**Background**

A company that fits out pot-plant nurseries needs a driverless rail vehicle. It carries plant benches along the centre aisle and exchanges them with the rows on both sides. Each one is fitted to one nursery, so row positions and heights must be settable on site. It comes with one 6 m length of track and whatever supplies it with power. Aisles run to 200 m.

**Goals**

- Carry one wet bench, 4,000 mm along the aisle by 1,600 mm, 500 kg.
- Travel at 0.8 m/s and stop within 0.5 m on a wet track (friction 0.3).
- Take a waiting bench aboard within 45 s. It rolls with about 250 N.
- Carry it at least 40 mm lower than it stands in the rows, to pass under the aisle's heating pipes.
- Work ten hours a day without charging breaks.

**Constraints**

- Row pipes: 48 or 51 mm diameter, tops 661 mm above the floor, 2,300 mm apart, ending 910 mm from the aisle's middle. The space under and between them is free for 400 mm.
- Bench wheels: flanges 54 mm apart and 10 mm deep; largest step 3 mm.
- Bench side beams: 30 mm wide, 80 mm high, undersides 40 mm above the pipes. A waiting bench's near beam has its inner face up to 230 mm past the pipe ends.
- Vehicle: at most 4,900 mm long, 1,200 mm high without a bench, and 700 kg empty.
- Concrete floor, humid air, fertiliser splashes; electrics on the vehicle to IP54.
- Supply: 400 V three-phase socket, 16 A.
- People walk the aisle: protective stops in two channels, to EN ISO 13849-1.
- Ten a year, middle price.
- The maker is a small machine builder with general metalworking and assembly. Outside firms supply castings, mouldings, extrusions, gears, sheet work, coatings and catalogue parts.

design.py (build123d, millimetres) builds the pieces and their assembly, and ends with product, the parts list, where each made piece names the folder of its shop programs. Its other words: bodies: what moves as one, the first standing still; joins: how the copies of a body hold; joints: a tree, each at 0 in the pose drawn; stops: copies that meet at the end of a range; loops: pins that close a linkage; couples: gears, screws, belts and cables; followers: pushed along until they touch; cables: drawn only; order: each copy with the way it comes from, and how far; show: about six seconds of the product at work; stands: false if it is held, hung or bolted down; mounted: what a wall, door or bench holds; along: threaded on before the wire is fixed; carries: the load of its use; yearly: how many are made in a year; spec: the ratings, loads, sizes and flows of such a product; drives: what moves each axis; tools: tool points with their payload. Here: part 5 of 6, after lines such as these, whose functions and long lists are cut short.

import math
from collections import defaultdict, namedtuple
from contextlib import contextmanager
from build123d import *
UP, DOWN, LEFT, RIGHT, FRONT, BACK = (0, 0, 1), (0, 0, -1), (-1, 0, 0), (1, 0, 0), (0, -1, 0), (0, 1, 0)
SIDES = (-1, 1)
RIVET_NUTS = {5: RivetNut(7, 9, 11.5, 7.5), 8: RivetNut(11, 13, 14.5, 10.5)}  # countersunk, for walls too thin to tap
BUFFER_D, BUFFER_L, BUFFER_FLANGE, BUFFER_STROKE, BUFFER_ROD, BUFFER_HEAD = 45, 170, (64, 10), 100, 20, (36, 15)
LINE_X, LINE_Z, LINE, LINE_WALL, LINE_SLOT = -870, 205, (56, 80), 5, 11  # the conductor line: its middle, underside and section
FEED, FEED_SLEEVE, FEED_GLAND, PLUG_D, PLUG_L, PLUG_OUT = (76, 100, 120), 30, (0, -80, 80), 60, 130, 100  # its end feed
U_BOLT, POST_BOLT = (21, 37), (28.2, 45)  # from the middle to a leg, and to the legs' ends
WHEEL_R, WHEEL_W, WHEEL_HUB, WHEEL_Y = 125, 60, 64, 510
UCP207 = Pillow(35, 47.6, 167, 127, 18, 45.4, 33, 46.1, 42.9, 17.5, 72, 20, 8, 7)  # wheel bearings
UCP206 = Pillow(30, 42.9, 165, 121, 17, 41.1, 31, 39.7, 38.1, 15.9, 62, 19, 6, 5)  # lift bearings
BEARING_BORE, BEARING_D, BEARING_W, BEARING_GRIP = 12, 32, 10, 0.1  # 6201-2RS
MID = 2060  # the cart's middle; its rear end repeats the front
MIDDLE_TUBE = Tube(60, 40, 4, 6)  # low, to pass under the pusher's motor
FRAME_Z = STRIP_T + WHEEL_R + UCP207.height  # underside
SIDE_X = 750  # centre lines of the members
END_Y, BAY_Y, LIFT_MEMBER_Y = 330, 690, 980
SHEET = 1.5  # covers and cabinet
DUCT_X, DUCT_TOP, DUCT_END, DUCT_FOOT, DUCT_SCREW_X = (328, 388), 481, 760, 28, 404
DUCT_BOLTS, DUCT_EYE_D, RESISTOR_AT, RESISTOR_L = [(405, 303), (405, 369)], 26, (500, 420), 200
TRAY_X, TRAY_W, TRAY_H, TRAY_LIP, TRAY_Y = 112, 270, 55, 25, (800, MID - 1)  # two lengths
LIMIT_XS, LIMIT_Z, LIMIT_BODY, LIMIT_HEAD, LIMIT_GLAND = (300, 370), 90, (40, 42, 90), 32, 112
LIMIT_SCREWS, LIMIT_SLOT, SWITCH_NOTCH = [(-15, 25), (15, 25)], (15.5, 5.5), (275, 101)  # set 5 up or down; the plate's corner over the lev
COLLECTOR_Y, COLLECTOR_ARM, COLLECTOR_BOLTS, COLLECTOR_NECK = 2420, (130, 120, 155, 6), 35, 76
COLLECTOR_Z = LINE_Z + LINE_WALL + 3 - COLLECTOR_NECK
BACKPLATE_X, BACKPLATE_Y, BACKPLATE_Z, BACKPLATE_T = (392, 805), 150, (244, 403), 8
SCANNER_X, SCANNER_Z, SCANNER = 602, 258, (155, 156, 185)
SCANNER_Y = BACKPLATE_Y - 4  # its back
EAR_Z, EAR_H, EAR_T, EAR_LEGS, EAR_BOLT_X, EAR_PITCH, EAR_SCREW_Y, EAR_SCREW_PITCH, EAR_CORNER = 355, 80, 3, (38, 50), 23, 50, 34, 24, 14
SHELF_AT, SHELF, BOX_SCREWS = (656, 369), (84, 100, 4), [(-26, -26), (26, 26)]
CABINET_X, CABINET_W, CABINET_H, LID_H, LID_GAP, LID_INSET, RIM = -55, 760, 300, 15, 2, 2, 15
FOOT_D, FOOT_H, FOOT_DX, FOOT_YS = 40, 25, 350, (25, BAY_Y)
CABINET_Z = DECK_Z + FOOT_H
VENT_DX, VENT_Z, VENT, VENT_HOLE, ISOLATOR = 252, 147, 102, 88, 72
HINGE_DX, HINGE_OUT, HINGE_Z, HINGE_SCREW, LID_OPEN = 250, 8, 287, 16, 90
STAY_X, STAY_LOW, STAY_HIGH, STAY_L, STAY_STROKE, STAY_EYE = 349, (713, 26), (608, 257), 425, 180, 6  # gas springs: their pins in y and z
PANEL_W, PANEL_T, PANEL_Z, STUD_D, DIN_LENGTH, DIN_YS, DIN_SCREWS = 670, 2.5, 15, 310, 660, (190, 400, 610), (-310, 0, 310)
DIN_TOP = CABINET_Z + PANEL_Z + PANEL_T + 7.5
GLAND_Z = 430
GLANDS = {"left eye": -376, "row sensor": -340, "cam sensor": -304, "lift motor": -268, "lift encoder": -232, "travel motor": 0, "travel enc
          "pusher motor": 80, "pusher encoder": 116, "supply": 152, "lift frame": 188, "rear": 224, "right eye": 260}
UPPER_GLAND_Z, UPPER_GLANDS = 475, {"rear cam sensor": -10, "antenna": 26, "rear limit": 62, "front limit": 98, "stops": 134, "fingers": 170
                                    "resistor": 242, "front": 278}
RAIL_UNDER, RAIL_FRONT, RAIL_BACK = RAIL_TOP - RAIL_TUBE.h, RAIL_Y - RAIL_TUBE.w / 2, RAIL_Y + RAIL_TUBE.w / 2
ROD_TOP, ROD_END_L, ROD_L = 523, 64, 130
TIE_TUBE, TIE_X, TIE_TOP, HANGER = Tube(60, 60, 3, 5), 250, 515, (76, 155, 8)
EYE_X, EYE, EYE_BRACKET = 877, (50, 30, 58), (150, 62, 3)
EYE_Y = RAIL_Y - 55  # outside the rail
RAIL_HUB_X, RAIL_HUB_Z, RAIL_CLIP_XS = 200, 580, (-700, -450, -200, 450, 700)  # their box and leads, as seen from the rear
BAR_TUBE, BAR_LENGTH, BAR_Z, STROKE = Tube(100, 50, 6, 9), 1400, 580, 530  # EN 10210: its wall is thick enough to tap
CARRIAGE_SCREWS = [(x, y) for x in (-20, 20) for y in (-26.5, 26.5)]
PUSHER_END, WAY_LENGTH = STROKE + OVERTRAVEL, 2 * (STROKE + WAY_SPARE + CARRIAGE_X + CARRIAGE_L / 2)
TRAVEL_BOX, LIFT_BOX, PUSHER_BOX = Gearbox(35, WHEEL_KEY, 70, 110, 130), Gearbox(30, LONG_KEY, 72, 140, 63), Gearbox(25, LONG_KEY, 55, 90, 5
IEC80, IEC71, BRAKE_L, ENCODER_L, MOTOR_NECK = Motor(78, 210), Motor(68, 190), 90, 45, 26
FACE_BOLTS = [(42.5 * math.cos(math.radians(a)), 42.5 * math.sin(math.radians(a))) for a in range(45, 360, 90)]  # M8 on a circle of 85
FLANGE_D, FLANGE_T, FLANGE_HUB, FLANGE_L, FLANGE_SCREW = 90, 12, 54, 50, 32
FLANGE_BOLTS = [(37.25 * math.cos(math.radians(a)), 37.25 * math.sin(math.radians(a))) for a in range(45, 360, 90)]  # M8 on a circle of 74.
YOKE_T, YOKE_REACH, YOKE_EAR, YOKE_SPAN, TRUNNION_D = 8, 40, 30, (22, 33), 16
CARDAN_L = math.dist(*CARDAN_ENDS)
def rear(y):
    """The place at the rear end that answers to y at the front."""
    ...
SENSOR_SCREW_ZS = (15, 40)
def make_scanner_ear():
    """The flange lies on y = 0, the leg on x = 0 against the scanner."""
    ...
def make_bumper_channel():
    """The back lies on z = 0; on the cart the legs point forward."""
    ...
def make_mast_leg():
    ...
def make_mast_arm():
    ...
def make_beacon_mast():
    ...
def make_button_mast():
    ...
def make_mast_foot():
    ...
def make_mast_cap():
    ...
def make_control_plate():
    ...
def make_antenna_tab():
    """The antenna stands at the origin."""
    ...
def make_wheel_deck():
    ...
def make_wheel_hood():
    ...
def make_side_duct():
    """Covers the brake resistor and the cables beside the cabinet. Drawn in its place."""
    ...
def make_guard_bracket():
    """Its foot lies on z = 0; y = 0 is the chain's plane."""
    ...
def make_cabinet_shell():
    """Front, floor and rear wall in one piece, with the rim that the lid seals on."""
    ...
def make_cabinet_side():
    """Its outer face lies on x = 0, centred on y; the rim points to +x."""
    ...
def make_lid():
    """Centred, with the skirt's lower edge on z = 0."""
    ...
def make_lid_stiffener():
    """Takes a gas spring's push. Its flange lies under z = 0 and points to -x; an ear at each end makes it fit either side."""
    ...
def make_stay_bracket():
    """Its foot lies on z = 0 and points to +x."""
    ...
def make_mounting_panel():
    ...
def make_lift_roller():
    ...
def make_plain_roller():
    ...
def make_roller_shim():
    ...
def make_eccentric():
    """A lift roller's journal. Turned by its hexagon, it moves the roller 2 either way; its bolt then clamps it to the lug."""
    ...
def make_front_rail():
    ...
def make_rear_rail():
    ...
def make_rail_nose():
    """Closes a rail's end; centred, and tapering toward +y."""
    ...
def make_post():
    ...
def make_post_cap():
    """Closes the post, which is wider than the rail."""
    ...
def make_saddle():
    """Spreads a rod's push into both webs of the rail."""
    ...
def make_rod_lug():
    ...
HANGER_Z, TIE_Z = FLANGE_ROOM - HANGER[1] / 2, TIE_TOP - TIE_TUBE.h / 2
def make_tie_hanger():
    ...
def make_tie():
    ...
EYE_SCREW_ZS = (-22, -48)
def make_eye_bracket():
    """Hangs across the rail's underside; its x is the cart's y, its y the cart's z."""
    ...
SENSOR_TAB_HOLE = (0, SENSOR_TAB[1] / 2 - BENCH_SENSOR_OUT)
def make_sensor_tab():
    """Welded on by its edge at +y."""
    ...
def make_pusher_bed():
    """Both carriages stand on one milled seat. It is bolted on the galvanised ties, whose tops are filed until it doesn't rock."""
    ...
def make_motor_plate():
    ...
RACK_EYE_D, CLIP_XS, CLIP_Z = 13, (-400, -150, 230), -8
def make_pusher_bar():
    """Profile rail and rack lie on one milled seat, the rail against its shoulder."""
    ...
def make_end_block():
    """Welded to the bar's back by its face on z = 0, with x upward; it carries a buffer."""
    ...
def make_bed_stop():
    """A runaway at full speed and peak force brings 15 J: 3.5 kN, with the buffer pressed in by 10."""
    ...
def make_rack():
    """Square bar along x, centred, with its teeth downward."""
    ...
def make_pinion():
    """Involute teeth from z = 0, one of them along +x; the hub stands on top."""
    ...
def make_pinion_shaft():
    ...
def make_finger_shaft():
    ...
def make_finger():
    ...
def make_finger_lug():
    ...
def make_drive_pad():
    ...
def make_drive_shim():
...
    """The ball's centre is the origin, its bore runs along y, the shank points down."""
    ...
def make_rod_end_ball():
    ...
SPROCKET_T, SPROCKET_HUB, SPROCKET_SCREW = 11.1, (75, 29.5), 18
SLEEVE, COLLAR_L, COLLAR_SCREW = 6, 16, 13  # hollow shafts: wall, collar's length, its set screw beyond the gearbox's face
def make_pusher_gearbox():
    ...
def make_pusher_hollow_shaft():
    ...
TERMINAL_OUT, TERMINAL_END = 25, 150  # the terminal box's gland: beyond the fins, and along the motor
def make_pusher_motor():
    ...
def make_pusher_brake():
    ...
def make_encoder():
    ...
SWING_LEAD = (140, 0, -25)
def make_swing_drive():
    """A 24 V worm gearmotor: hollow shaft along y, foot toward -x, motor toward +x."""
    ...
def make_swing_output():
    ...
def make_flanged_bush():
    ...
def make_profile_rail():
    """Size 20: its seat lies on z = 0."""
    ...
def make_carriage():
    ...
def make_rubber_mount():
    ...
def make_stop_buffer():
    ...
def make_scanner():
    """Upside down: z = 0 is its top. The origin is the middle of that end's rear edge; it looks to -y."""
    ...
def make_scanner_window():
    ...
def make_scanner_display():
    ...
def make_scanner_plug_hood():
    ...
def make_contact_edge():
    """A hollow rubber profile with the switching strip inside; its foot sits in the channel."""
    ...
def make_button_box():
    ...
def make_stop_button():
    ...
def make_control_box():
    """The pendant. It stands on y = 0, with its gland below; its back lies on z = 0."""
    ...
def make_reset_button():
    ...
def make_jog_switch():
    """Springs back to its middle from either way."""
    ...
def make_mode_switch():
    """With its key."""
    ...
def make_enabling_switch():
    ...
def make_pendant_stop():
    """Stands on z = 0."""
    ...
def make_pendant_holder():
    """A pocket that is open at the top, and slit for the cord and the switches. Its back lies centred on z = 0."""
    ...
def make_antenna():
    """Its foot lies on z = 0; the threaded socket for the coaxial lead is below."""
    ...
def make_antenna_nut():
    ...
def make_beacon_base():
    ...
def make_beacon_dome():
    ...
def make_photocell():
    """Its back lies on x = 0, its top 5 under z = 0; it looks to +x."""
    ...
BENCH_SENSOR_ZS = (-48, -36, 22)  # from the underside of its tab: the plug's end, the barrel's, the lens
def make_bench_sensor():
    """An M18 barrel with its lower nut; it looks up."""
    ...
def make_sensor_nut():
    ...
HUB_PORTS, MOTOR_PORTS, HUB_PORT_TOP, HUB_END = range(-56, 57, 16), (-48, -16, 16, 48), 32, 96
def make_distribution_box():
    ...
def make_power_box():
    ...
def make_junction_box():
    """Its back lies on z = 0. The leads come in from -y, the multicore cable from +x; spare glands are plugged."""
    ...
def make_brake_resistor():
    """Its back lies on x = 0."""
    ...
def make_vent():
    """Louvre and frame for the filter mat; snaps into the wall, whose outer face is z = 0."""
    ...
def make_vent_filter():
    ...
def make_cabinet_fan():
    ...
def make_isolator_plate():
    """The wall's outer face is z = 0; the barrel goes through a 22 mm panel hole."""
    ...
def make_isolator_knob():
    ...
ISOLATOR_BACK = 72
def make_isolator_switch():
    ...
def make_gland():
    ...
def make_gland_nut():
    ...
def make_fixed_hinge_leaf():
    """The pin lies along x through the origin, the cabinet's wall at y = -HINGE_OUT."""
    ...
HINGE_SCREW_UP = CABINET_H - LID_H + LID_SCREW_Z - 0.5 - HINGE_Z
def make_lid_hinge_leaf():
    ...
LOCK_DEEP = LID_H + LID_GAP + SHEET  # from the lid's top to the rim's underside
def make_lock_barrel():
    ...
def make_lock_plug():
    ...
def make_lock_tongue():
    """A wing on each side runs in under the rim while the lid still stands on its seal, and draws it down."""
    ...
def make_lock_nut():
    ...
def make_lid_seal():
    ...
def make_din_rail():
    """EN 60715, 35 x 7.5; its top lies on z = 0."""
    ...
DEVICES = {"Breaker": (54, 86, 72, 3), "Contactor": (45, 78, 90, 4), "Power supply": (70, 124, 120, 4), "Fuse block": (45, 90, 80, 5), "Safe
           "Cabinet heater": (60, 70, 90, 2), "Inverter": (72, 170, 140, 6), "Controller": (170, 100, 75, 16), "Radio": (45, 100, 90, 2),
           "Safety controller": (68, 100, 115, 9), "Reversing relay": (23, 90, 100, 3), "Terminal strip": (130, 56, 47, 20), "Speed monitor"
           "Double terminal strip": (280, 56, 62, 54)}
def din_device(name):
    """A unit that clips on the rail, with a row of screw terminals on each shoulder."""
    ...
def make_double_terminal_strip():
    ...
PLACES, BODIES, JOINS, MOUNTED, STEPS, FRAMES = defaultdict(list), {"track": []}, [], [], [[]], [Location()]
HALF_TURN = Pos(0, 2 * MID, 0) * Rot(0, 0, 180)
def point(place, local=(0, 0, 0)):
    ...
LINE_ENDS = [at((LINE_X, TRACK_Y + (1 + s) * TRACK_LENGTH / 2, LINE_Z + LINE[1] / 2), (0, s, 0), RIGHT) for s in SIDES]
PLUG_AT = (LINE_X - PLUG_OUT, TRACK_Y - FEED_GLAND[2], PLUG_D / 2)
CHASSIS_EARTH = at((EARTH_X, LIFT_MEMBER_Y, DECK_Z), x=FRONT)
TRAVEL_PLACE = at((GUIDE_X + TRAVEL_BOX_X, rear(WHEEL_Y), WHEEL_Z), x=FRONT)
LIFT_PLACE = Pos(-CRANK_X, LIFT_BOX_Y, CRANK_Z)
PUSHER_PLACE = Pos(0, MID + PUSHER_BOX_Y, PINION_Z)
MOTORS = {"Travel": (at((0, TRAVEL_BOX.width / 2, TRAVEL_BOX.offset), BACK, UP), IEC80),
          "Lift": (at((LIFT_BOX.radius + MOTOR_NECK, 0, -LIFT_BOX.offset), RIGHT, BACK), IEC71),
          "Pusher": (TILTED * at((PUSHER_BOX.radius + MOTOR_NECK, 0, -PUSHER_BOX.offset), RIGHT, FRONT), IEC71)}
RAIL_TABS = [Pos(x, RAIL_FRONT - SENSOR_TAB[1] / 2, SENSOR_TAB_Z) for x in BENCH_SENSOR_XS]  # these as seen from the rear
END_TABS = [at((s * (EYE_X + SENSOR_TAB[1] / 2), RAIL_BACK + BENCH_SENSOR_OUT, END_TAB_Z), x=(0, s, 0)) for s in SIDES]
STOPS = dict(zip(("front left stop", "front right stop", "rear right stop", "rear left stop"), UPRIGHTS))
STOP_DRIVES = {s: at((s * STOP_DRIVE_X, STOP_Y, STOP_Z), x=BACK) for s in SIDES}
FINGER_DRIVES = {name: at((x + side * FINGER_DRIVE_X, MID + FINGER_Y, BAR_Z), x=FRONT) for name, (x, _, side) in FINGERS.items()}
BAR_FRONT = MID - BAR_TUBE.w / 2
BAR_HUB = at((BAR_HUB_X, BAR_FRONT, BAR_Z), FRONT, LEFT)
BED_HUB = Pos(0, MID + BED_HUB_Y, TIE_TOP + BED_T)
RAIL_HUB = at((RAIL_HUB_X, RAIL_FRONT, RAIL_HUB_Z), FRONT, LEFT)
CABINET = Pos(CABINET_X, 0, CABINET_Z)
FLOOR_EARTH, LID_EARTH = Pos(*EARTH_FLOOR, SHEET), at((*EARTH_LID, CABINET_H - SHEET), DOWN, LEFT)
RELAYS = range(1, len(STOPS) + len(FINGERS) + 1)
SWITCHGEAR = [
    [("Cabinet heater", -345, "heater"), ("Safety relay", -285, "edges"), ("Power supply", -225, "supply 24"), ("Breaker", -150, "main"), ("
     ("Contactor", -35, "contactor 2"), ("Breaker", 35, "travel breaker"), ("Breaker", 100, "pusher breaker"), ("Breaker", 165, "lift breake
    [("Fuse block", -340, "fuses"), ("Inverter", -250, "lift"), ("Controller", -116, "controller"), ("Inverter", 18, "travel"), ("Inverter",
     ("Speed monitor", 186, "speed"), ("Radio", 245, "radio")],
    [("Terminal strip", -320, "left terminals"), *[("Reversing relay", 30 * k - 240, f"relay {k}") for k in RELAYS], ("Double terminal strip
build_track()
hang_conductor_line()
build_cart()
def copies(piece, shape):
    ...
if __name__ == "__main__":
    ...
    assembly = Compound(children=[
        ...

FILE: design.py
        *copies("Guard bracket", make_guard_bracket()),  # Guard bracket
        *copies("Wheel deck", make_wheel_deck()),  # Wheel deck
        *copies("Wheel hood", make_wheel_hood()),  # Wheel hood
        *copies("Side duct", make_side_duct()),  # Side duct
        *copies("Grommet", make_grommet()),  # Grommet
        *copies("Brake resistor", make_brake_resistor()),  # Brake resistor
        *copies("Button screw M4x8", button_screw(4, 8)),  # Button screw M4x8
        *copies("Tie", make_tie()),  # Tie
        *copies("Pusher bed", make_pusher_bed()),  # Pusher bed
        *copies("Motor plate", make_motor_plate()),  # Motor plate
        *copies("Tie hanger", make_tie_hanger()),  # Tie hanger
        *copies("Front rail", make_front_rail()),  # Front rail
        *copies("Post", make_post()),  # Post
        *copies("Saddle", make_saddle()),  # Saddle
        *copies("Rod lug", make_rod_lug()),  # Rod lug
        *copies("Eye bracket", make_eye_bracket()),  # Eye bracket
        *copies("Rear rail", make_rear_rail()),  # Rear rail
        *copies("Sensor tab", make_sensor_tab()),  # Sensor tab
        *copies("Rail nose", make_rail_nose()),  # Rail nose
        *copies("Post cap", make_post_cap()),  # Post cap
        *copies("Stop plate", make_stop_plate()),  # Stop plate
        *copies("Stop lug", make_stop_lug()),  # Stop lug
        *copies("Flanged bush", make_flanged_bush()),  # Flanged bush
        *copies("Stop pin", make_stop_pin()),  # Stop pin
        *copies("Stop pawl", make_stop_pawl()),  # Stop pawl
        *copies("Stop buffer", make_stop_buffer()),  # Stop buffer
        *copies("Drive shim", make_drive_shim()),  # Drive shim
        *copies("Swing drive", make_swing_drive()),  # Swing drive
        *copies("Swing output", make_swing_output()),  # Swing output
        *copies("Swing key", make_swing_key()),  # Swing key
        *copies("Cap screw M5x12", cap_screw(5, 12)),  # Cap screw M5x12
        *copies("Spring pin", make_spring_pin()),  # Spring pin
        *copies("Bolt M8x25", hex_bolt(8, 25)),  # Bolt M8x25
        *copies("Pusher bar", make_pusher_bar()),  # Pusher bar
        *copies("Finger lug", make_finger_lug()),  # Finger lug
        *copies("Drive pad", make_drive_pad()),  # Drive pad
        *copies("Profile rail", make_profile_rail()),  # Profile rail
        *copies("Carriage", make_carriage()),  # Carriage
        *copies("Cap screw M5x16", cap_screw(5, 16)),  # Cap screw M5x16
        *copies("End block", make_end_block()),  # End block
        *copies("Bed stop", make_bed_stop()),  # Bed stop
        *copies("Bolt M8x60", hex_bolt(8, 60)),  # Bolt M8x60
        *copies("Bar plug", make_bar_plug()),  # Bar plug
        *copies("Rack", make_rack()),  # Rack
        *copies("Cap screw M6x16", cap_screw(6, 16)),  # Cap screw M6x16
        *copies("Hole plug", make_hole_plug()),  # Hole plug
        *copies("Finger", make_finger()),  # Finger
        *copies("Finger plug", make_finger_plug()),  # Finger plug
        *copies("Finger shaft", make_finger_shaft()),  # Finger shaft
        *copies("Power box", make_power_box()),  # Power box
        *copies("Distribution box", make_distribution_box()),  # Distribution box
        *copies("Cable clip", make_cable_clip()),  # Cable clip
        *copies("Button screw M5x8", button_screw(5, 8)),  # Button screw M5x8
        *copies("Pinion shaft", make_pinion_shaft()),  # Pinion shaft
        *copies("Pinion", make_pinion()),  # Pinion
        *copies("Pusher gearbox", make_pusher_gearbox()),  # Pusher gearbox
        *copies("Pusher motor", make_pusher_motor()),  # Pusher motor
        *copies("Pusher brake", make_pusher_brake()),  # Pusher brake
        *copies("Pusher encoder", make_encoder()),  # Pusher encoder
        *copies("Pusher hollow shaft", make_pusher_hollow_shaft()),  # Pusher hollow shaft
        *copies("Photocell", make_photocell()),  # Photocell
        *copies("Bench sensor", make_bench_sensor()),  # Bench sensor
        *copies("Sensor nut", make_sensor_nut()),  # Sensor nut
        *copies("Cap screw M5x20", cap_screw(5, 20)),  # Cap screw M5x20
        *copies("Triple clip", make_triple_clip()),  # Triple clip
        *copies("Washer M16", washer(16)),  # Washer M16
        *copies("Tie rod", make_tie_rod()),  # Tie rod
        *copies("Thin nut M16", nut(16, 8)),  # Thin nut M16
        *copies("Rod end body", make_rod_end_body()),  # Rod end body
        *copies("Rod end ball", make_rod_end_ball()),  # Rod end ball
        *copies("Shoulder screw 16x25", shoulder_screw(25)),  # Shoulder screw 16x25
        *copies("Lift roller", make_lift_roller()),  # Lift roller
        *copies("Plain roller", make_plain_roller()),  # Plain roller
        *copies("Roller shim", make_roller_shim()),  # Roller shim
        *copies("Bolt M12x70", hex_bolt(12, 70)),  # Bolt M12x70
        *copies("Eccentric", make_eccentric()),  # Eccentric
        *copies("Rubber mount", make_rubber_mount()),  # Rubber mount
        *copies("Cabinet shell", make_cabinet_shell()),  # Cabinet shell
        *copies("Stay bracket", make_stay_bracket()),  # Stay bracket
        *copies("Cabinet side", make_cabinet_side()),  # Cabinet side
        *copies("Clinch nut", make_clinch_nut()),  # Clinch nut
        *copies("Vent", make_vent()),  # Vent
        *copies("Vent filter", make_vent_filter()),  # Vent filter

        *copies("Cabinet fan", make_cabinet_fan()),  # Cabinet fan
        *copies("Gland", make_gland()),  # Gland
        *copies("Gland nut", make_gland_nut()),  # Gland nut
        *copies("Mounting panel", make_mounting_panel()),  # Mounting panel
        *copies("DIN rail", make_din_rail()),  # DIN rail
        *copies("Cabinet heater", din_device("Cabinet heater")),  # Cabinet heater
        *copies("Safety relay", din_device("Safety relay")),  # Safety relay
        *copies("Safety controller", din_device("Safety controller")),  # Safety controller
        *copies("Power supply", din_device("Power supply")),  # Power supply
        *copies("Breaker", din_device("Breaker")),  # Breaker
        *copies("Contactor", din_device("Contactor")),  # Contactor
        *copies("Fuse block", din_device("Fuse block")),  # Fuse block
        *copies("Inverter", din_device("Inverter")),  # Inverter
        *copies("Controller", din_device("Controller")),  # Controller
        *copies("Radio", din_device("Radio")),  # Radio
        *copies("Terminal strip", din_device("Terminal strip")),  # Terminal strip
        *copies("Double terminal strip", make_double_terminal_strip()),  # Double terminal strip
        *copies("Speed monitor", din_device("Speed monitor")),  # Speed monitor
        *copies("Reversing relay", din_device("Reversing relay")),  # Reversing relay
        *copies("Isolator plate", make_isolator_plate()),  # Isolator plate
        *copies("Isolator knob", make_isolator_knob()),  # Isolator knob
        *copies("Isolator switch", make_isolator_switch()),  # Isolator switch
        *copies("Bumper channel", make_bumper_channel()),  # Bumper channel
        *copies("Contact edge", make_contact_edge()),  # Contact edge
        *copies("Edge sleeve", make_edge_sleeve()),  # Edge sleeve
        *copies("Button screw M6x55", button_screw(6, 55)),  # Button screw M6x55
        *copies("Nylon nut M6", nylon_nut(6)),  # Nylon nut M6
        *copies("Scanner", make_scanner()),  # Scanner
        *copies("Scanner window", make_scanner_window()),  # Scanner window
        *copies("Scanner display", make_scanner_display()),  # Scanner display
        *copies("Scanner plug hood", make_scanner_plug_hood()),  # Scanner plug hood
        *copies("Scanner ear", make_scanner_ear()),  # Scanner ear
        *copies("Bolt M8x16", hex_bolt(8, 16)),  # Bolt M8x16
        *copies("Bolt M8x12", hex_bolt(8, 12)),  # Bolt M8x12
        *copies("Button box", make_button_box()),  # Button box
        *copies("Stop button", make_stop_button()),  # Stop button
        *copies("Junction box", make_junction_box()),  # Junction box
        *copies("Mast foot", make_mast_foot()),  # Mast foot
        *copies("Mast leg", make_mast_leg()),  # Mast leg
        *copies("Mast arm", make_mast_arm()),  # Mast arm
        *copies("Beacon mast", make_beacon_mast()),  # Beacon mast
        *copies("Mast cap", make_mast_cap()),  # Mast cap
        *copies("Beacon base", make_beacon_base()),  # Beacon base
        *copies("Beacon dome", make_beacon_dome()),  # Beacon dome
        *copies("Mast cable tie", make_mast_cable_tie()),  # Mast cable tie
        *copies("Antenna tab", make_antenna_tab()),  # Antenna tab
        *copies("Antenna", make_antenna()),  # Antenna
        *copies("Antenna nut", make_antenna_nut()),  # Antenna nut
        *copies("Button mast", make_button_mast()),  # Button mast
        *copies("Control plate", make_control_plate()),  # Control plate
        *copies("Control box", make_control_box()),  # Control box
        *copies("Reset button", make_reset_button()),  # Reset button
        *copies("Jog switch", make_jog_switch()),  # Jog switch
        *copies("Mode switch", make_mode_switch()),  # Mode switch
        *copies("Enabling switch", make_enabling_switch()),  # Enabling switch
        *copies("Pendant stop", make_pendant_stop()),  # Pendant stop
        *copies("Pendant holder", make_pendant_holder()),  # Pendant holder
        *copies("Nose cable tie", make_nose_cable_tie()),  # Nose cable tie
        *copies("Supply cable tie", make_supply_cable_tie()),  # Supply cable tie
        *copies("Cable tie", make_cable_tie()),  # Cable tie
        *copies("Frame cable tie", make_frame_cable_tie()),  # Frame cable tie
        *copies("Gas spring rod", make_gas_spring_rod()),  # Gas spring rod
        *copies("Gas spring tube", make_gas_spring_tube()),  # Gas spring tube
        *copies("Stay pin", make_stay_pin()),  # Stay pin
        *copies("Nylon nut M5", nylon_nut(5)),  # Nylon nut M5
        *copies("Lid", make_lid()),  # Lid
        *copies("Lid stiffener", make_lid_stiffener()),  # Lid stiffener
        *copies("Lid hinge leaf", make_lid_hinge_leaf()),  # Lid hinge leaf
        *copies("Fixed hinge leaf", make_fixed_hinge_leaf()),  # Fixed hinge leaf
        *copies("Lid seal", make_lid_seal()),  # Lid seal
        *copies("Lock barrel", make_lock_barrel()),  # Lock barrel
        *copies("Lock plug", make_lock_plug()),  # Lock plug
        *copies("Lock nut", make_lock_nut()),  # Lock nut
        *copies("Lock tongue", make_lock_tongue()),  # Lock tongue
        *copies("Button screw M5x10", button_screw(5, 10)),  # Button screw M5x10
    ])


# ================================================================ pieces
BLUE, GREY, ZINC = "#2f6788 paint", "#bfbbb0 paint", "zinc steel"
MADE = [
    ("mild steel S235", BLUE, ["Left member", "Right member", "Front member", "Rear member", "Cabinet member", "Drive member", "Middle member", "Front lift member", "Rear lift member",
                               "Front nose", "Rear nose", "Nose arm", "Gusset", "Upright", "Roller lug", "Pillow pad", "Guide plate", "Strip plate", "Scraper holder",
                               "Sensor plate", "Switch plate", "Backplate", "Button shelf", "Collector arm", "Travel torque arm", "Lift torque arm", "Arm lug", "Mast pad"]),
    ("mild steel S235", ZINC, ["Guide rail", "Running strip", "Creep strip", "Rail bracket", "Rail packer", "Marker foot", "Marker bar", "End plate", "Front rail", "Rear rail", "Post",
                               "Rod lug", "Tie hanger", "Tie", "Pusher bed", "Motor plate", "Stop plate", "Pusher bar", "Beacon mast", "Button mast", "Mast foot", "Mast cap",
                               "Scanner ear", "Eye bracket", "Scraper clamp", "Saddle", "Stop lug", "Finger lug", "Drive pad", "End block", "Carrier pipe", "Stand post", "Stand foot", "Stand arm",
                               "Rail nose", "Post cap", "Sensor tab", "Wheel spacer", "Control plate", "Antenna tab", "Cam foot", "Limit cam", "Guard bracket", "Bed stop", "Mast leg", "Mast arm"]),
    ("steel DC01", GREY, ["Cabinet shell", "Cabinet side", "Lid", "Lid stiffener", "Stay bracket"]),
    ("steel DC01", BLUE, ["Side duct"]),
    ("steel DC01", ZINC, ["Wheel deck", "Wheel hood"]),
    ("galvanised steel DX51D", ZINC, ["Cable tray", "Chain guard", "Mounting panel"]),
    ("steel C45", ZINC, ["Wheel shaft", "Drive shaft", "Driven shaft", "Pinion shaft", "Crank", "Roller spacer", "Rack", "Pinion"]),
    ("structural steel S355", BLUE, ["Lift stub", "Torque tube"]),
    ("stainless steel 304", "stainless steel", ["Finger shaft", "Finger", "Stop pawl", "Stop pin", "Drive shim", "Roller shim"]),
    ("free-cutting steel 11SMnPb30", ZINC, ["Eccentric"]),
    ("aluminium 6063-T6", "aluminium", ["Bumper channel"]),
    ("acetal (POM)", "black plastic", ["Guide roller", "Lift roller", "Plain roller", "Scraper"]),
]


def thread(d, start, way, length, male=False):
    return {"male": male, "d": d, "pitch": PITCH[d], "from": list(start), "to": list(Vector(start) + Vector(way) * length)}


def bought(name, finish, grams, material="steel", threads=(), **more):
    return {"bought": name, "finish": finish, "grams": grams, "material": material, **({"threads": list(threads)} if threads else {}), **more}


def grub_threads(size):
    return [thread(size.grub, point(axis, (0, 0, size.bore / 2)), Plane(axis).z_dir, (size.rim - size.bore) / 2) for axis in grub_places(size)]


def gearmotor(name, title, size, grams):
    faces = [thread(8, (x, s * size.width / 2, z), (0, -s, 0), 14) for s in SIDES for x, z in FACE_BOLTS]
    collar = [thread(8, (-size.bore / 2 - 12, size.width / 2 + COLLAR_SCREW, 0), RIGHT, 12)]
    parts = [("gearbox", "#55616b paint", faces), ("motor", "#55616b paint", ()), ("brake", "#3c444b paint", ()), ("encoder", "black plastic", ()), ("hollow shaft", "bright steel", collar)]
    return {f"{name} {part}": bought(title, finish, g, threads=holes) for (part, finish, holes), g in zip(parts, grams)}


SCANNER_NAME, BUTTON_NAME = "safety laser scanner 180 deg, two switched fields, 24 V 20 W, 155 x 156 x 185", "emergency stop button in its box with gland, two channels, 24 V 3 A, IP65"
SWING_NAME = "worm gear motor 24 V 50 W, 15 rpm, 12 N m, self-locking, with end switches, hollow shaft 16 with keyway"
ISOLATOR_NAME, LOCK_NAME, HINGE_NAME = "isolator switch 3-pole 25 A 400 V, red and yellow", "quarter-turn cam lock 22, winged cam 37", "cabinet stop hinge 90 deg, 52 wide"
VENT_NAME, BEACON_NAME = "filter vent 102 x 102, IP54, the right one with fan 24 V 2 W", "rotating beacon 24 V 10 W, orange"
WHEEL_NAME, WAY_NAME = "polyurethane drive wheel 250 x 60, bore 35 with keyway, 1200 kg", f"profile rail and carriage 20, flanged, {WAY_LENGTH:.0f} long, 17.8 kN"
ROD_END_NAME, GLAND_NAME = "female rod end M16, right-hand, bore 16, 28.5 kN", "cable gland M20 x 1.5, cable 6 to 12 mm, nylon, IP68"
UCP207_NAME, UCP206_NAME = "pillow block bearing unit UCP 207, bore 35, two M8 grub screws, 25.7 kN", "pillow block bearing unit UCP 206, bore 30, two M6 grub screws, 19.5 kN"
ROLLER_BEARING_NAME = f"sealed deep groove ball bearing 6201-2RS, {BEARING_BORE} x {BEARING_D} x {BEARING_W}"
STAY_NAME = f"gas spring with eyes 6/15, stroke {STAY_STROKE}, length {STAY_L}, 80 N"
BUFFER_NAME = f"hydraulic buffer, stroke {BUFFER_STROKE}, 600 J, front flange, with return spring"
CARDAN_NAME = f"cardan shaft with slip joint, flanges 90, {CARDAN_L + 2 * YOKE_REACH:.0f} long, 400 N m"
CONTROL_NAME = "control pendant with stop button, three-position enabling switch, key switch, jog switch and reset button, 24 V 1 A, IP65"
ANTENNA_NAME = "rod antenna 868 MHz, bulkhead mount M12, 50 ohm, IP67"
LIMIT_NAME = "safety limit switch EN 50041, roller lever with return spring, two positively opening contacts, 24 V 3 A, IP67"
BENCH_SENSOR_NAME = "diffuse photocell M18 with background suppression, range 200 mm, 24 V 0.5 W, M12 plug, IP67"
SENSOR_THREADS = [thread(4, (0, 0, z), FRONT, 10) for z in SENSOR_SCREW_ZS]
BOX_THREADS = [thread(4, (x, y, 0), UP, 10) for x, y in BOX_SCREWS]
STANDARDS = {"Bolt": "ISO4017", "Cap screw": "ISO4762", "Button screw": "ISO7380", "Set screw": "ISO4026", "Nylon nut": "ISO7040", "Thin nut": "ISO4035", "Washer": "ISO7089"}
PIECES = {
    **{name: {"folder": name.lower().replace(" ", "_"), "material": material, "finish": finish} for material, finish, names in MADE for name in names},
    **{name: {"bought": f"{STANDARDS[name.rpartition(' ')[0]]} {name.split()[-1]}"} for name in PLACES if name.rpartition(" ")[0] in STANDARDS},
    **{f"Rivet nut M{d}": bought(f"countersunk blind rivet nut M{d}, sheet 1.5 to 4.5, steel", ZINC, round(0.1 * d * d), threads=[thread(d, (0, 0, -size.length), UP, size.thread)])
       for d, size in RIVET_NUTS.items()},
    "Shoulder screw 16x25": bought("shoulder screw 16 x 25, M12, ISO 7379, 12.9", "blackened steel", 84, "alloy steel 12.9", [thread(12, (0, 0, -4), DOWN, 14, True)]),
    "Stay pin": bought("stainless shoulder screw, shoulder 6 x 7, thread M5 x 10", "stainless steel", 6, "stainless steel 304", [thread(5, (0, 0, 0), DOWN, 10, True)]),
    "Gas spring rod": bought(STAY_NAME, "chrome", 55),
    "Gas spring tube": bought(STAY_NAME, "black paint", 105),
    "U bolt": bought("U-bolt M8 for pipe 33.7", ZINC, 55, threads=[thread(8, (s * U_BOLT[0], 0, U_BOLT[1]), DOWN, 20, True) for s in SIDES]),
    "Post bolt": bought("U-bolt M8 for pipe 48.3", ZINC, 70, threads=[thread(8, (s * POST_BOLT[0], 0, POST_BOLT[1]), DOWN, 20, True) for s in SIDES]),
    "Line hanger": bought("hanger for the conductor line, with pipe clamp 33.7", "dark grey paint", 300),
    "Conductor line": bought("enclosed conductor line 4-pole 400 V 50 A, copper strips, 6 m, IP23", "#b9b8b4 plastic", 13000, "PVC"),
    "Line cap": bought("end cap for the conductor line", "dark grey plastic", 35, "PVC"),
    "Line feed": bought("end feed for the conductor line, clamp-on terminal box 4-pole 400 V 50 A with earth, cable gland M25", "dark grey plastic", 400, "PVC"),
    "Mains plug": bought("mains plug IEC 60309, three poles and earth, 400 V 16 A, IP67", "red plastic", 170, "PA6"),
    "Pipe plug": bought("tube end plug for pipe 33.7 x 2.6", "light grey plastic", 4, "LDPE"),
    "Arm bush": bought("rubber-metal bush 12 x 25 x 28/32", "black rubber", 55, "steel and rubber"),
    "Edge sleeve": bought("spacer sleeve 6.4 x 10 x 37", "aluminium", 5, "aluminium"),
    "Ring terminal": bought("crimp ring lug 10 mm2 for the M8 earth stud", "tin", 4, "copper"),
    "Tie rod": {"bought": f"ROD M16x{ROD_L}"},
    "Clinch nut": {"bought": "CLINCH M5"},
    "Roller bearing inner": bought(ROLLER_BEARING_NAME, "bright steel", 12, "bearing steel 100Cr6"),
    "Roller bearing outer": bought(ROLLER_BEARING_NAME, "bright steel", 25, "bearing steel 100Cr6"),
    "Weld stud": bought("shouldered weld stud M8 x 16, collar 18 x 13.5", "copper", 33, "mild steel S235", [thread(8, (0, 0, PANEL_Z - SHEET), UP, 16, True)]),
    "Floor anchor": bought("wedge anchor M10 with nut and washer", ZINC, 28),
    "Floor pin": bought("hammer-in anchor 6 with domed head", ZINC, 4),
    "Spring pin": bought("spring pin ISO 8752 5 x 30, stainless", "stainless steel", 3, "stainless spring steel 301"),
    "Wheel key": bought("parallel key DIN6885 A 10 x 8 x 63, steel C45", "bright steel", 38),
    "Flange key": bought("parallel key DIN6885 A 10 x 8 x 40, steel C45", "bright steel", 24),
    "Long key": bought("parallel key DIN6885 A 8 x 7 x 63, steel C45", "bright steel", 27),
    "Short key": bought("parallel key DIN6885 A 8 x 7 x 25, steel C45", "bright steel", 10),
    "Swing key": bought("parallel key DIN6885 A 5 x 5 x 40, stainless", "stainless steel", 8, "stainless steel 316"),
    "Cable tie": bought("cable tie 4.8 x 300", "black plastic", 2, "PA6", flexible=True),
    "Mast cable tie": bought("cable tie 4.8 x 250", "black plastic", 2, "PA6", flexible=True),
    "Frame cable tie": bought("cable tie 4.8 x 360", "black plastic", 2, "PA6", flexible=True),
    "Nose cable tie": bought("cable tie 4.8 x 370", "black plastic", 2, "PA6", flexible=True),
    "Supply cable tie": bought("cable tie 4.8 x 280", "black plastic", 2, "PA6", flexible=True),
    "Cable clip": bought("screw-on cable clip for 6 mm", "black plastic", 1, "PA6"),
    "Triple clip": bought("screw-on cable clip for three of 6 mm", "black plastic", 1.5, "PA6"),
    "Bar plug": bought("tube end plug for tube 100 x 50 x 6", "light grey plastic", 22, "LDPE"),
    "Hole plug": bought("ribbed blanking plug for hole 13", "light grey plastic", 0.5, "LDPE"),
    "Upright plug": bought("tube end plug for tube 50 x 50 x 3", "#2f6788 plastic", 12, "LDPE"),
    "Post plug": bought("tube end plug for pipe 48.3 x 3.2", "light grey plastic", 8, "LDPE"),
    "Grommet": bought("rubber grommet for hole 26, sheet 1.5, bore 12", "black rubber", 6, "rubber EPDM"),
    "Finger plug": bought("tube end plug for tube 60 x 30 x 2", "light grey plastic", 9, "LDPE"),
    "Flanged bush": bought("flanged plain bush 16 x 18 x 12, flange 24, wrapped bronze", "copper", 7.4, "bronze"),
    "Wheel bearing housing": bought(UCP207_NAME, "green paint", 1120, "cast iron"),
    "Wheel bearing insert": bought(UCP207_NAME, "bright steel", 264, "bearing steel 100Cr6"),
    "Wheel bearing ring": bought(UCP207_NAME, "bright steel", 216, "bearing steel 100Cr6", grub_threads(UCP207)),
    "Lift bearing housing": bought(UCP206_NAME, "green paint", 990, "cast iron"),
    "Lift bearing insert": bought(UCP206_NAME, "bright steel", 170, "bearing steel 100Cr6"),
    "Lift bearing ring": bought(UCP206_NAME, "bright steel", 140, "bearing steel 100Cr6", grub_threads(UCP206)),
    "Wheel centre": bought(WHEEL_NAME, "#22262a paint", 6800, "cast iron"),
    "Wheel tread": bought(WHEEL_NAME, "#2a2a26 plastic", 800, "polyurethane 92 Shore A"),
    "Shaft flange": bought("companion flange 90 for a cardan shaft, bore 35 with keyway", "blackened steel", 880, "steel C45",
                           [thread(8, (x, y, 0), DOWN, FLANGE_T) for x, y in FLANGE_BOLTS] + [thread(8, (0, FLANGE_HUB / 2, -FLANGE_SCREW), FRONT, (FLANGE_HUB - UCP207.bore) / 2)]),
    "Cardan yoke": bought(CARDAN_NAME, "#22262a paint", 560),
    "Cardan cross": bought(CARDAN_NAME, "bright steel", 260),
    "Cardan tube": bought(CARDAN_NAME, "#22262a paint", 2600),
    "Rod end body": bought(ROD_END_NAME, ZINC, 157, threads=[thread(16, (0, 0, -ROD_END_L), UP, 28)]),
    "Rod end ball": bought(ROD_END_NAME, "chrome", 53, "bearing steel 100Cr6"),
    "Sprocket": bought("sprocket 12B-1, 16 teeth, bore 30, keyway 8", "steel", 1200, "steel C45", [thread(8, (0, SPROCKET_HUB[0] / 2, SPROCKET_SCREW), FRONT, 22.5)]),
    "Chain": bought("roller chain 12B-1, simplex, 114 pitches", "steel", 2700),
    "Profile rail": bought(WAY_NAME, "ground steel", 3000, "bearing steel 100Cr6"),
    "Carriage": bought(WAY_NAME, "ground steel", 400, "bearing steel 100Cr6", [thread(6, (x, y, 30), DOWN, 10) for x, y in CARRIAGE_SCREWS]),
    **gearmotor("Travel", "helical gear motor 400 V 0.75 kW, output 61 rpm 110 N m, 23:1, spring brake, safety sine-cosine encoder 1024, IP55, hollow shaft 35", TRAVEL_BOX, (11000, 10000, 3000, 300, 1500)),
    **gearmotor("Lift", "helical-worm gear motor 400 V 0.37 kW, output 7.6 rpm 280 N m, 180:1, spring brake, absolute encoder, IP55, hollow shaft 30", LIFT_BOX, (9500, 6500, 2200, 300, 1500)),
    **gearmotor("Pusher", "worm gear motor 400 V 0.25 kW, output 24.5 rpm 59 N m, 56:1, spring brake, absolute encoder, IP55, hollow shaft 25", PUSHER_BOX, (3000, 5800, 2200, 300, 800)),
    "Swing drive": bought(SWING_NAME, "#6b5a4c paint", 1100, "aluminium"),
    "Swing output": bought(SWING_NAME, "bright steel", 250),
    "Rubber mount": bought("rubber buffer mount 40 x 25 M8, two studs 18 mm", "black rubber", 85, "steel and rubber", [thread(8, (0, 0, 0), DOWN, 18, True), thread(8, (0, 0, FOOT_H), UP, 18, True)]),
    "Stop buffer": bought("rubber buffer 30 x 20 M8, one stud 20 mm", "black rubber", 32, "steel and rubber", [thread(8, (0, 0, 0), DOWN, 20, True)]),
    "End buffer": bought(BUFFER_NAME, "blackened steel", 1500),
    "Buffer ram": bought(BUFFER_NAME, "chrome", 520),
    "Scanner": bought(SCANNER_NAME, "#1590d8 paint", 3900, "aluminium", [
        thread(8, (s * SCANNER[0] / 2, BACKPLATE_Y - EAR_SCREW_Y - SCANNER_Y, EAR_Z - SCANNER_Z + t * EAR_SCREW_PITCH / 2), (-s, 0, 0), 15) for s in SIDES for t in SIDES]),
    "Scanner window": bought(SCANNER_NAME, "black plastic", 250, "PC"),
    "Scanner display": bought(SCANNER_NAME, "#5a5550 plastic", 5, "PC"),
    "Scanner plug hood": bought(SCANNER_NAME, "#3d6470 paint", 350, "aluminium"),
    "Contact edge": bought("safety contact edge 1570 long, 8k2, two channels", "#e2b04e plastic", 2600, "rubber EPDM"),
    "Button box": bought(BUTTON_NAME, "yellow plastic", 111, "ABS", BOX_THREADS),
    "Stop button": bought(BUTTON_NAME, "red plastic", 28, "PA6"),
    "Control box": bought(CONTROL_NAME, "light grey plastic", 280, "ABS"),
    "Reset button": bought(CONTROL_NAME, "blue plastic", 25, "PA6"),
    "Jog switch": bought(CONTROL_NAME, "black plastic", 35, "PA6"),
    "Mode switch": bought(CONTROL_NAME, "black plastic", 60, "PA6"),
    "Enabling switch": bought(CONTROL_NAME, "black plastic", 20, "PA6"),
    "Pendant stop": bought(CONTROL_NAME, "red plastic", 20, "PA6"),
    "Pendant holder": bought("wall holder for the control pendant", "dark grey plastic", 110, "PA6", BOX_THREADS),
    "Antenna": bought(ANTENNA_NAME, "black plastic", 60, "ABS", [thread(12, (0, 0, 0), DOWN, 12, True)]),
    "Antenna nut": bought(ANTENNA_NAME, "chrome", 4, "brass", [thread(12, (0, 0, 0), UP, 4)]),
    "Beacon base": bought(BEACON_NAME, "dark grey plastic", 350, "ABS", BOX_THREADS),
    "Beacon dome": bought(BEACON_NAME, "#f2620f plastic", 200, "PC", light=True),
    "Photocell": bought("reflex photocell 24 V 1 W, M12 plug, IP67", "light grey plastic", 90, "ABS", [thread(4, (0, 0, z), RIGHT, 11) for z in EYE_SCREW_ZS]),
    "Inductive sensor": bought("inductive sensor 40 x 40, range 50 mm, 24 V 0.5 W, IP67", "orange plastic", 140, "PBT-GF30", SENSOR_THREADS),
    "Limit switch": bought(LIMIT_NAME, "yellow paint", 260, "zinc", [thread(5, (x, -LIMIT_BODY[1] / 2, z), BACK, 10) for x, z in LIMIT_SCREWS]),
    "Limit lever": bought(LIMIT_NAME, "stainless steel", 60, "stainless steel 304"),
    "Bench sensor": bought(BENCH_SENSOR_NAME, "stainless steel", 60, "stainless steel 304", [thread(18, (0, 0, 0), UP, BENCH_SENSOR_ZS[2], True)]),
    "Sensor nut": bought(BENCH_SENSOR_NAME, "stainless steel", 7, "stainless steel 304", [thread(18, (0, 0, 0), UP, 4)]),
    "Distribution box": bought("distribution box, eight 3-pin M8 sockets, 24 V 2 A each, IP67", "yellow plastic", 200, "PA6"),
    "Junction box": bought("junction box 190 x 75 x 56 with 32 terminals 1.5 mm2, six cable glands M16 and one M20, IP66", "light grey plastic", 750, "PBT-GF30"),
    "Power box": bought("power distribution box, four M12 L-coded sockets, 24 V 16 A each, every pin wired through, IP67", "black plastic", 260, "PA6"),
    "Collector": bought("current collector trolley 4-pole 400 V 25 A, doubled carbon shoes, with wheels and tow pin", "dark grey plastic", 1400, "PA6-GF30"),
    "Brake resistor": bought("brake resistor 200 ohm 100 W with thermostat, IP65", "aluminium", 450, "aluminium", [thread(4, (0, s * (RESISTOR_L / 2 - 20), 0), LEFT, 10) for s in SIDES]),
    "Vent": bought(VENT_NAME, "#bfbbb0 plastic", 60, "ABS"),
    "Vent filter": bought(VENT_NAME, "#5a3028 plastic", 4, "felt"),
    "Cabinet fan": bought(VENT_NAME, "black plastic", 90, "PBT-GF30"),
    "Isolator plate": bought(ISOLATOR_NAME, "#f0a030 plastic", 40, "PA6", [thread(22, (0, 0, 0), DOWN, 12, True)]),
    "Isolator knob": bought(ISOLATOR_NAME, "#b82820 plastic", 35, "PA6"),
    "Isolator switch": bought(ISOLATOR_NAME, "dark grey plastic", 160, "PA6", [thread(22, (0, 0, -SHEET), DOWN, 13)]),
    "Gland": bought(GLAND_NAME, "light grey plastic", 13, "PA6", [thread(20, (0, 0, 0), DOWN, 9, True)]),
    "Gland nut": bought(GLAND_NAME, "light grey plastic", 2, "PA6", [thread(20, (0, 0, 0), UP, 6)]),
    "Fixed hinge leaf": bought(HINGE_NAME, GREY, 70, "zinc"),
    "Lid hinge leaf": bought(HINGE_NAME, GREY, 45, "zinc", [thread(4, (s * 6, -HINGE_OUT - LID_INSET, HINGE_SCREW_UP), BACK, 7) for s in SIDES]),
    "Lock barrel": bought(LOCK_NAME, GREY, 35, "zinc", [thread(22, (0, 0, 0), DOWN, 16, True)]),
    "Lock plug": bought(LOCK_NAME, ZINC, 18, "zinc", [thread(5, (0, 0, -LOCK_DEEP - 2.8), UP, 10)]),
    "Lock tongue": bought(LOCK_NAME, ZINC, 20),
    "Lock nut": bought(LOCK_NAME, ZINC, 9, threads=[thread(22, (0, 0, 0), UP, 5)]),
    "Lid seal": bought("self-adhesive hollow EPDM gasket 9 x 18, squeezed to 15.5", "#5a3028 plastic", 150, "rubber EPDM"),
    "DIN rail": bought("mounting rail EN 60715 35 x 7.5, 660 long", ZINC, 230),
    "Breaker": bought("circuit breaker 3-pole 400 V 10 A, overload fuse", "light grey plastic", 360, "PA6"),
    "Contactor": bought("contactor 4-pole 400 V 18 A, 20 A at 24 V DC, coil 24 V, with mirror contact", "dark grey plastic", 480, "PA6"),
    "Power supply": bought("power supply 400 V to 24 V 20 A", "aluminium", 1300, "aluminium"),
    "Fuse block": bought("electronic fuse block 24 V, five channels of 2 to 12 A", "light grey plastic", 170, "PA6"),
    "Safety relay": bought("safety relay 24 V for two 8k2 contact edges, two output channels", "yellow plastic", 200, "PA6"),
    "Safety controller": bought("safety controller 24 V, 28 safe inputs for OSSD or contacts, eight safe outputs with delay", "yellow plastic", 420, "PC-ABS"),
    "Speed monitor": bought("safe speed and direction monitor 24 V for a sine-cosine encoder, with encoder adapter", "yellow plastic", 400, "PC-ABS"),
    "Cabinet heater": bought("cabinet heater 24 V 50 W with thermostat and thermal fuse", "aluminium", 300, "aluminium"),
    "Inverter": bought("frequency inverter 400 V 0.75 kW 2.4 A, with safe torque off, encoder input, brake output and brake chopper", "#30363c plastic", 1200, "PC-ABS"),
    "Controller": bought("programmable controller 24 V, 32 inputs, 24 outputs", "#4a5a66 plastic", 600, "PC-ABS"),
    "Radio": bought("radio modem 868 MHz, 24 V 3 W, with antenna socket", "#2b4f9e plastic", 250, "PC-ABS"),
    "Reversing relay": bought("motor reversing relay 24 V 10 A, with its own overload trip", "green plastic", 130, "PA6"),
    "Terminal strip": bought("terminal strip, 20 rail terminals 4 mm2 with earth", "#8d9296 plastic", 200, "PA6"),
    "Double terminal strip": bought("terminal strip, 54 double-deck rail terminals 2.5 mm2 for 108 cores, with earth", "#8d9296 plastic", 850, "PA6"),
}

# ================================================================ cables, the rest
BLACK, ORANGE, PALE, EARTH = "black rubber", "orange plastic", "light grey plastic", "#a8c030 plastic"
MOTOR_D, MULTI_D, ENCODER_D, POWER_D, LEAD_D, BEND = 11, 9, 7, 6, 6, 3.2  # BEND: diameters in a bend's radius
DROP_Y, TRAY_RUN = 850, FRAME_Z - TRAY_H + SHEET + MOTOR_D / 2 + 0.5
LOW_RUN, TIE_RUN = FRAME_Z - 20, (TIE_X + (TIE_TUBE.w + LEAD_D) / 2 + 0.2, TIE_Z)  # under the members; beside the ties
EYE_PLUG_Z, COIL_Y, COIL_R, COIL_PITCH, COIL_TURNS = RAIL_UNDER - EYE[2] - 17, 1150, 29, 14, 8
JUNCTION_LOOP, CORD_AT, CORD = 226, (240, 22), (23, 10, 30)  # drip loops under the junction boxes; the pendant's cord: its start, radius, pitch and turns
DEVICE_AT = {role: (name, x, y) for y, row in zip(DIN_YS, SWITCHGEAR) for name, x, role in row}
CABLES = []


def cable(d, finish, *runs):
    """Each run is a body and the corners at which the cable is tied to it; between two runs it hangs free."""
    through = []
    for body, *corners in runs:
        corners = [Vector(c) for c in corners]
        ways = [(b - a).normalized() for a, b in zip(corners, corners[1:])]
        rounded = [0, *(BEND * d * math.tan(math.radians(a.get_angle(b)) / 2) for a, b in zip(ways, ways[1:])), 0]
        for k, way in enumerate(ways):
            for spot in (corners[k] + way * rounded[k], corners[k + 1] - way * rounded[k + 1]):
                through.append([body, [round(v, 2) for v in spot], [round(v, 4) for v in way]])
    CABLES.append({"d": d, "finish": finish, "through": through})


def terminal(role, side, pole):
    name, x, y = DEVICE_AT[role]
    w, length, high, poles = DEVICES[name]
    return x + (pole - (poles - 1) / 2) * w / poles, y + side * (length - 14) / 2, DIN_TOP + high - 10


def over(spot, z):
    return spot[0], spot[1], z


RELAY_POLES = (27, 26, 21, 19, 14, 12, 10)
# from, to (device, front -1 or rear 1, pole), diameter, height of the arch
JUMPERS = [(("main", 1, 2), ("contactor 1", 1, 2), POWER_D, 450), (("main", 1, 0), ("supply 24", 1, 2), POWER_D, 470), (("contactor 1", -1, 1), ("contactor 2", -1, 1), POWER_D, 440),
           (("contactor 2", 1, 2), ("travel breaker", -1, 0), POWER_D, 450), (("travel breaker", -1, 2), ("pusher breaker", -1, 1), POWER_D, 412),
           (("pusher breaker", -1, 2), ("lift breaker", -1, 2), POWER_D, 412), (("travel breaker", 1, 1), ("travel", -1, 2), POWER_D, 490),
           (("pusher breaker", 1, 1), ("pusher", -1, 2), POWER_D, 490), (("lift breaker", 1, 1), ("lift", -1, 3), POWER_D, 550),
           (("supply 24", 1, 0), ("fuses", -1, 4), 4, 480), (("fuses", -1, 0), ("heater", 1, 0), 4, 450), (("fuses", -1, 1), ("edges", 1, 1), 4, 465),
           (("fuses", 1, 4), ("controller", -1, 0), 4, 505), (("fuses", 1, 0), ("left terminals", -1, 4), 4, 450), (("fuses", -1, 3), ("contactor 1", 1, 0), 4, 530),
           (("left terminals", 1, 4), ("right terminals", -1, 5), 4, 480),
           (("contactor 1", -1, 0), ("contactor 2", -1, 0), 4, 455), (("contactor 2", 1, 3), (f"relay {RELAYS[-1]}", -1, 1), 4, 540),
           *[((f"relay {k}", -1, 1), (f"relay {k + 1}", -1, 1), 4, 440) for k in RELAYS[:-1]],
           (("fuses", -1, 2), ("safety", 1, 0), 4, 562), (("edges", -1, 2), ("safety", -1, 0), 4, 520), (("edges", 1, 0), ("right terminals", -1, 39), ENCODER_D, 575),
           (("safety", -1, 2), ("contactor 1", -1, 3), 4, 500), (("safety", -1, 1), ("contactor 2", -1, 3), 4, 485), (("safety", 1, 8), ("right terminals", -1, 44), MULTI_D, 555),
           (("safety", 1, 2), ("lift", -1, 5), 4, 540), (("safety", 1, 3), ("travel", -1, 5), 4, 512), (("safety", 1, 4), ("pusher", -1, 5), 4, 500), (("safety", 1, 1), ("controller", -1, 13), 4, 530),
           (("controller", -1, 15), ("radio", -1, 0), 4, 520), (("controller", 1, 1), ("lift", 1, 4), 4, 480), (("controller", 1, 15), ("travel", 1, 1), 4, 480),
           (("controller", 1, 14), ("pusher", 1, 1), 4, 500), (("controller", 1, 0), ("left terminals", -1, 12), ENCODER_D, 500), (("controller", 1, 12), ("right terminals", -1, 35), ENCODER_D, 515),
           *[(("controller", 1, k + 2), (f"relay {k}", 1, 0), 4, 450) for k in RELAYS], *[((f"relay {k}", 1, 1), ("right terminals", -1, pole), 4, 530 - 10 * k) for k, pole in zip(RELAYS, RELAY_POLES)],
           (("travel", 1, 3), ("speed", 1, 0), ENCODER_D, 545), (("speed", -1, 5), ("safety", 1, 6), ENCODER_D, 470)]


def through_gland(name):
    """From the inverter's plug or the terminal strip to the height of its gland, still inside the cabinet."""
    x, role = GLANDS[name], name.split()[0]
    if name.split()[-1] in ("motor", "encoder"):
        return [(x, DEVICE_AT[role][2] + DEVICES["Inverter"][1] / 2, GLAND_Z)]
    strip = terminal("right terminals" if x > 0 else "left terminals", 1, 0)
    return [(x, *strip[1:]), (x, strip[1], GLAND_Z)]


def into_tray(name):
    x = GLANDS[name]
    return [*through_gland(name), (x, DROP_Y, GLAND_Z), (x, DROP_Y, TRAY_RUN)]


def into_tray_from_above(name, start, arch=None):
    """From a terminal, through a gland of the upper row."""
    x, y = UPPER_GLANDS[name], DROP_Y + 35
    rise = [over(start, arch), (x, 655, arch)] if arch else [over(start, UPPER_GLAND_Z)]
    return [start, *rise, (x, 715, UPPER_GLAND_Z), (x, y, UPPER_GLAND_Z), (x, y, TRAY_RUN)]


def wire_cabinet():
    for a, b, d, z in JUMPERS:
        a, b = terminal(*a), terminal(*b)
        cable(d, BLACK if d == POWER_D else "blue plastic", ("cart", a, over(a, z), over(b, z), b))
    main, z = terminal("main", -1, 1), CABINET_Z + VENT_Z
    cable(POWER_D, BLACK, ("cart", (CABINET_X, ISOLATOR_BACK, z + 22), (CABINET_X, 100, z + 22), (main[0], 100, z + 22), over(main, z + 22), main))
    low, fan = terminal("edges", -1, 0), (CABINET_X + VENT_DX, 41, z)
    cable(3, "blue plastic", ("cart", low, over(low, 530), (fan[0], 70, 530), (fan[0], 70, z + 40), over(fan, z + 40)))
    x, gland, high, plug = GLANDS["supply"], UPPER_GLANDS["resistor"], UPPER_GLAND_Z, terminal("travel", 1, 5)
    inlet, y, z = (LINE_X, COLLECTOR_Y - 80, COLLECTOR_Z + 30), MID + (MIDDLE_TUBE.w + MOTOR_D) / 2 + 0.2, FRAME_Z + MIDDLE_TUBE.h / 2
    cable(MOTOR_D, BLACK, ("collector", inlet, (LINE_X, inlet[1] - 20, inlet[2])),
          ("cart", (-SIDE_X - 40, y + 90, LOW_RUN), (-700, y + 90, LOW_RUN), (-700, y, z), (x - 70, y, z), (x, y, TRAY_RUN), (x, DROP_Y, TRAY_RUN), (x, DROP_Y, GLAND_Z),
           (x, 115, GLAND_Z), (CABINET_X, 115, GLAND_Z), (CABINET_X, ISOLATOR_BACK, GLAND_Z)))
    resistor = (DUCT_X[1] - SHEET - 10, RESISTOR_AT[0] + RESISTOR_L / 2, RESISTOR_AT[1])
    cable(ENCODER_D, BLACK, ("cart", plug, over(plug, 530), (gland, 560, 530), (gland, 680, high), (gland, 830, high), (resistor[0], 830, resistor[2]), resistor))


def wire_feed():
    gland = point(LINE_ENDS[0], FEED_GLAND)
    cable(MOTOR_D, BLACK, ("track", gland, over(gland, PLUG_AT[2]), PLUG_AT))


def ring_end(stud):
    """A point 30 before the ring terminal on a stud, and its mouth."""
    return [point(stud * Pos(0, 0, PANEL_Z - SHEET), Vector(RING_END) + Vector(out, 0, 0)) for out in (30, 0)]

def wire_earth():
    z, strip = CABINET_Z + VENT_Z + 22, terminal("right terminals", -1, 53)
    cable(4, EARTH, ("cart", (CABINET_X + 17, ISOLATOR_BACK, z), (CABINET_X + 17, 98, z), (290, 98, z), (290, 540, z), over(strip, z), strip))
    strip, (near, end) = terminal("right terminals", -1, 51), ring_end(CABINET * FLOOR_EARTH)
    cable(4, EARTH, ("cart", strip, over(strip, 455), over(near, 455), near, end))
    strip = terminal("left terminals", -1, 19)
    cable(4, EARTH, ("cart", strip, over(strip, 560), (strip[0], 680, 560), (strip[0], 680, 530)), ("lid", *ring_end(CABINET * LID_EARTH)))  # its loop lets the lid open
    strip, x, z = terminal("right terminals", -1, 48), UPPER_GLANDS["earth"], UPPER_GLAND_Z
    near, end = ring_end(CHASSIS_EARTH)
    cable(POWER_D, EARTH, ("cart", strip, over(strip, z), (x, 680, z), (x, 890, z), (x, 890, end[2]), (near[0], 890, end[2]), end))


def motor_ends(name, place):
    """The terminal box's gland and the encoder's, each with a point 90 before it."""
    spot, size = MOTORS[name]
    ends = ((size.radius + TERMINAL_OUT, TERMINAL_END), (0, size.length + BRAKE_L + ENCODER_L))
    return [(point(place * spot, (x, 0, z + 90)), point(place * spot, (x, 0, z))) for x, z in ends]


def wire_motors():
    power, pulses = motor_ends("Travel", TRAVEL_PLACE)
    x, y, z = GLANDS["travel motor"], rear(WHEEL_Y) - 95, power[0][2]
    cable(MOTOR_D, ORANGE, ("cart", *into_tray("travel motor"), (x, y, TRAY_RUN), (x, y, z), (x, *power[0][1:]), power[1]))
    x, z = GLANDS["travel encoder"], pulses[0][2]
    cable(ENCODER_D, "green plastic", ("cart", *into_tray("travel encoder"), (x, y, TRAY_RUN), (x, y, z), (pulses[0][0], y, z), *pulses))
    for name, d, finish, (near, end), out in zip(("lift motor", "lift encoder"), (MOTOR_D, ENCODER_D), (ORANGE, "green plastic"), motor_ends("Lift", LIFT_PLACE), (40, 10)):
        x, y = GLANDS[name], LIFT_MEMBER_Y + out
        cable(d, finish, ("cart", *through_gland(name), (x, y, GLAND_Z), (out + 20, y, GLAND_Z), (out + 20, near[1], GLAND_Z), (out + 20, *near[1:]), end))
    for name, d, finish, (near, end) in zip(("pusher motor", "pusher encoder"), (MOTOR_D, ENCODER_D), (ORANGE, "green plastic"), motor_ends("Pusher", PUSHER_PLACE)):
        x = GLANDS[name]
        cable(d, finish, ("cart", *into_tray(name), (x, 1800 - x, TRAY_RUN), (x, 1800 - x, FRAME_Z + 20)), ("lift", (near[0], near[1] - 60, near[2]), near, end))


def hub_port(place, x):
    """A point 45 before a socket of a box, and the socket."""
    return [point(place, (x, 0, HUB_PORT_TOP + out)) for out in (45, 0)]


def wire_stops():
    x, (side, z) = UPPER_GLANDS["stops"], TIE_RUN
    near, end = point(BED_HUB, (HUB_END + 60, 0, 10)), point(BED_HUB, (HUB_END, 0, 10))
    cable(MOTOR_D, BLACK, ("cart", *into_tray_from_above("stops", terminal("right terminals", 1, 27)), (x, 2700, TRAY_RUN), (x, 2700, FRAME_Z + 40)),
          ("lift", (near[0], near[1] + 80, near[2]), near, end))
    for frame, s in STOPS.values():
        behind = frame is HALF_TURN
        s_cart = -s if behind else s
        above, socket = hub_port(BED_HUB, s_cart * MOTOR_PORTS[2 if behind else 3])
        above, y = over(above, socket[2] + 25), above[1] + (62 if behind else 50)
        near, end = [point(frame * STOP_DRIVES[s], Vector(SWING_LEAD) + Vector(out, 0, 0)) for out in (60, 0)]
        cable(LEAD_D, BLACK, ("lift", socket, above, (above[0], y, above[2]), (s_cart * side, y, above[2]), (s_cart * side, y, z), point(frame, (s * side, 1380, z)), near, end))


def wire_rear_rail():
    """Points on the rail are given as seen from the rear."""
    x, y = GLANDS["lift frame"], rear(RAIL_FRONT + 500)  # from here a bow over the chain case gives the lift's slack
    near, end = [point(HALF_TURN * RAIL_HUB, (HUB_END + out, 0, 10)) for out in (50, 0)]
    under = over(near, near[2] - 100)
    cable(MULTI_D, PALE, ("cart", *into_tray("lift frame"), (x, y, TRAY_RUN), (x, y, FRAME_Z + 40)), ("lift", Vector(under) - Vector(0, 100, 0), under, near, end))
    face, loop, runs = RAIL_FRONT - CLIP_EYE[0], RAIL_FRONT - HUB_PORT_TOP - 30, []

    def plug_under(tab):
        return point(tab, (*SENSOR_TAB_HOLE, BENCH_SENSOR_ZS[0]))

    for s, first, ports in ((1, RAIL_CLIP_XS[3], HUB_PORTS[:3]), (-1, RAIL_CLIP_XS[2], HUB_PORTS[:4:-1])):
        plugs = (plug_under(RAIL_TABS[1 + s]), (s * (EYE_X + EYE[0] / 2), EYE_Y, EYE_PLUG_Z), plug_under(END_TABS[s > 0]))
        for port, plug, eye, out, dip in zip(ports, plugs, TRIPLE_EYES, (0, 12, 24), (24, 35, 45)):
            socket, z, last, low = hub_port(RAIL_HUB, port)[1], RAIL_HUB_Z + eye, s * (RAIL_CLIP_XS[-1] + 25 + out), plug[2] - dip
            runs.append([socket, (socket[0], loop - out, socket[2]), (first - s * 110, loop - out, z), (first - s * 30, face, z), (last, face, z),
                         (last + s * 10, plugs[0][1] - 4 * out, low), over(plug, low), plug])
    socket, plug = hub_port(RAIL_HUB, HUB_PORTS[4])[1], plug_under(RAIL_TABS[1])
    runs.append([socket, (socket[0], loop, socket[2]), (socket[0], loop, plug[2] - 40), over(plug, plug[2] - 40), plug])
    for corners in runs:
        cable(LEAD_D, PALE, ("lift", *[point(HALF_TURN, p) for p in corners]))


def wire_fingers():
    x, strip, low = UPPER_GLANDS["fingers"], terminal("right terminals", 1, 0), TIE_TOP + MULTI_D / 2 + 0.5
    turn = [(1, 1), (-1, 1), (-1, 0), (1, 0)]
    coil = [(TIE_X + u * COIL_R, COIL_Y + k * COIL_PITCH / 4, low + 2 * v * COIL_R) for k, (u, v) in enumerate(turn * COIL_TURNS)]  # a spiral cord, which gives the stroke's slack
    near, end = [point(BAR_HUB, (HUB_END + out, 0, 10)) for out in (38, 0)]
    cable(MULTI_D, BLACK, ("cart", (x, *strip[1:]), (x, strip[1], UPPER_GLAND_Z), (x, 815, UPPER_GLAND_Z)),
          ("lift", (x, COIL_Y - 3, low), (coil[0][0], COIL_Y - 3, low), *coil, Vector(coil[-1]) + Vector(0, 60, 0)), ("pusher", (near[0], near[1] - 90, near[2]), near, end))
    y, z = BAR_FRONT - CLIP_EYE[0], BAR_Z + CLIP_Z - CLIP_EYE[1]
    for (name, place), k in zip(FINGER_DRIVES.items(), (3, 2, 0)):
        near, end = [point(place, Vector(SWING_LEAD) + Vector(out, 0, 0)) for out in (44, 0)]
        (out, socket), beside = hub_port(BAR_HUB, MOTOR_PORTS[k]), end[0] + 50
        between = {"left finger": [(out[0], y - 56, BAR_Z), (out[0], y - 56, 538), (290, y, z), (beside + 20, y, z), (beside, *near[1:])],
                   "middle finger": [out, over(out, 538), (beside, out[1], 538), (beside, *near[1:])],
                   "right finger": [(out[0], near[1], BAR_Z)]}[name]
        cable(LEAD_D, BLACK, ("pusher", socket, *between, near, end))
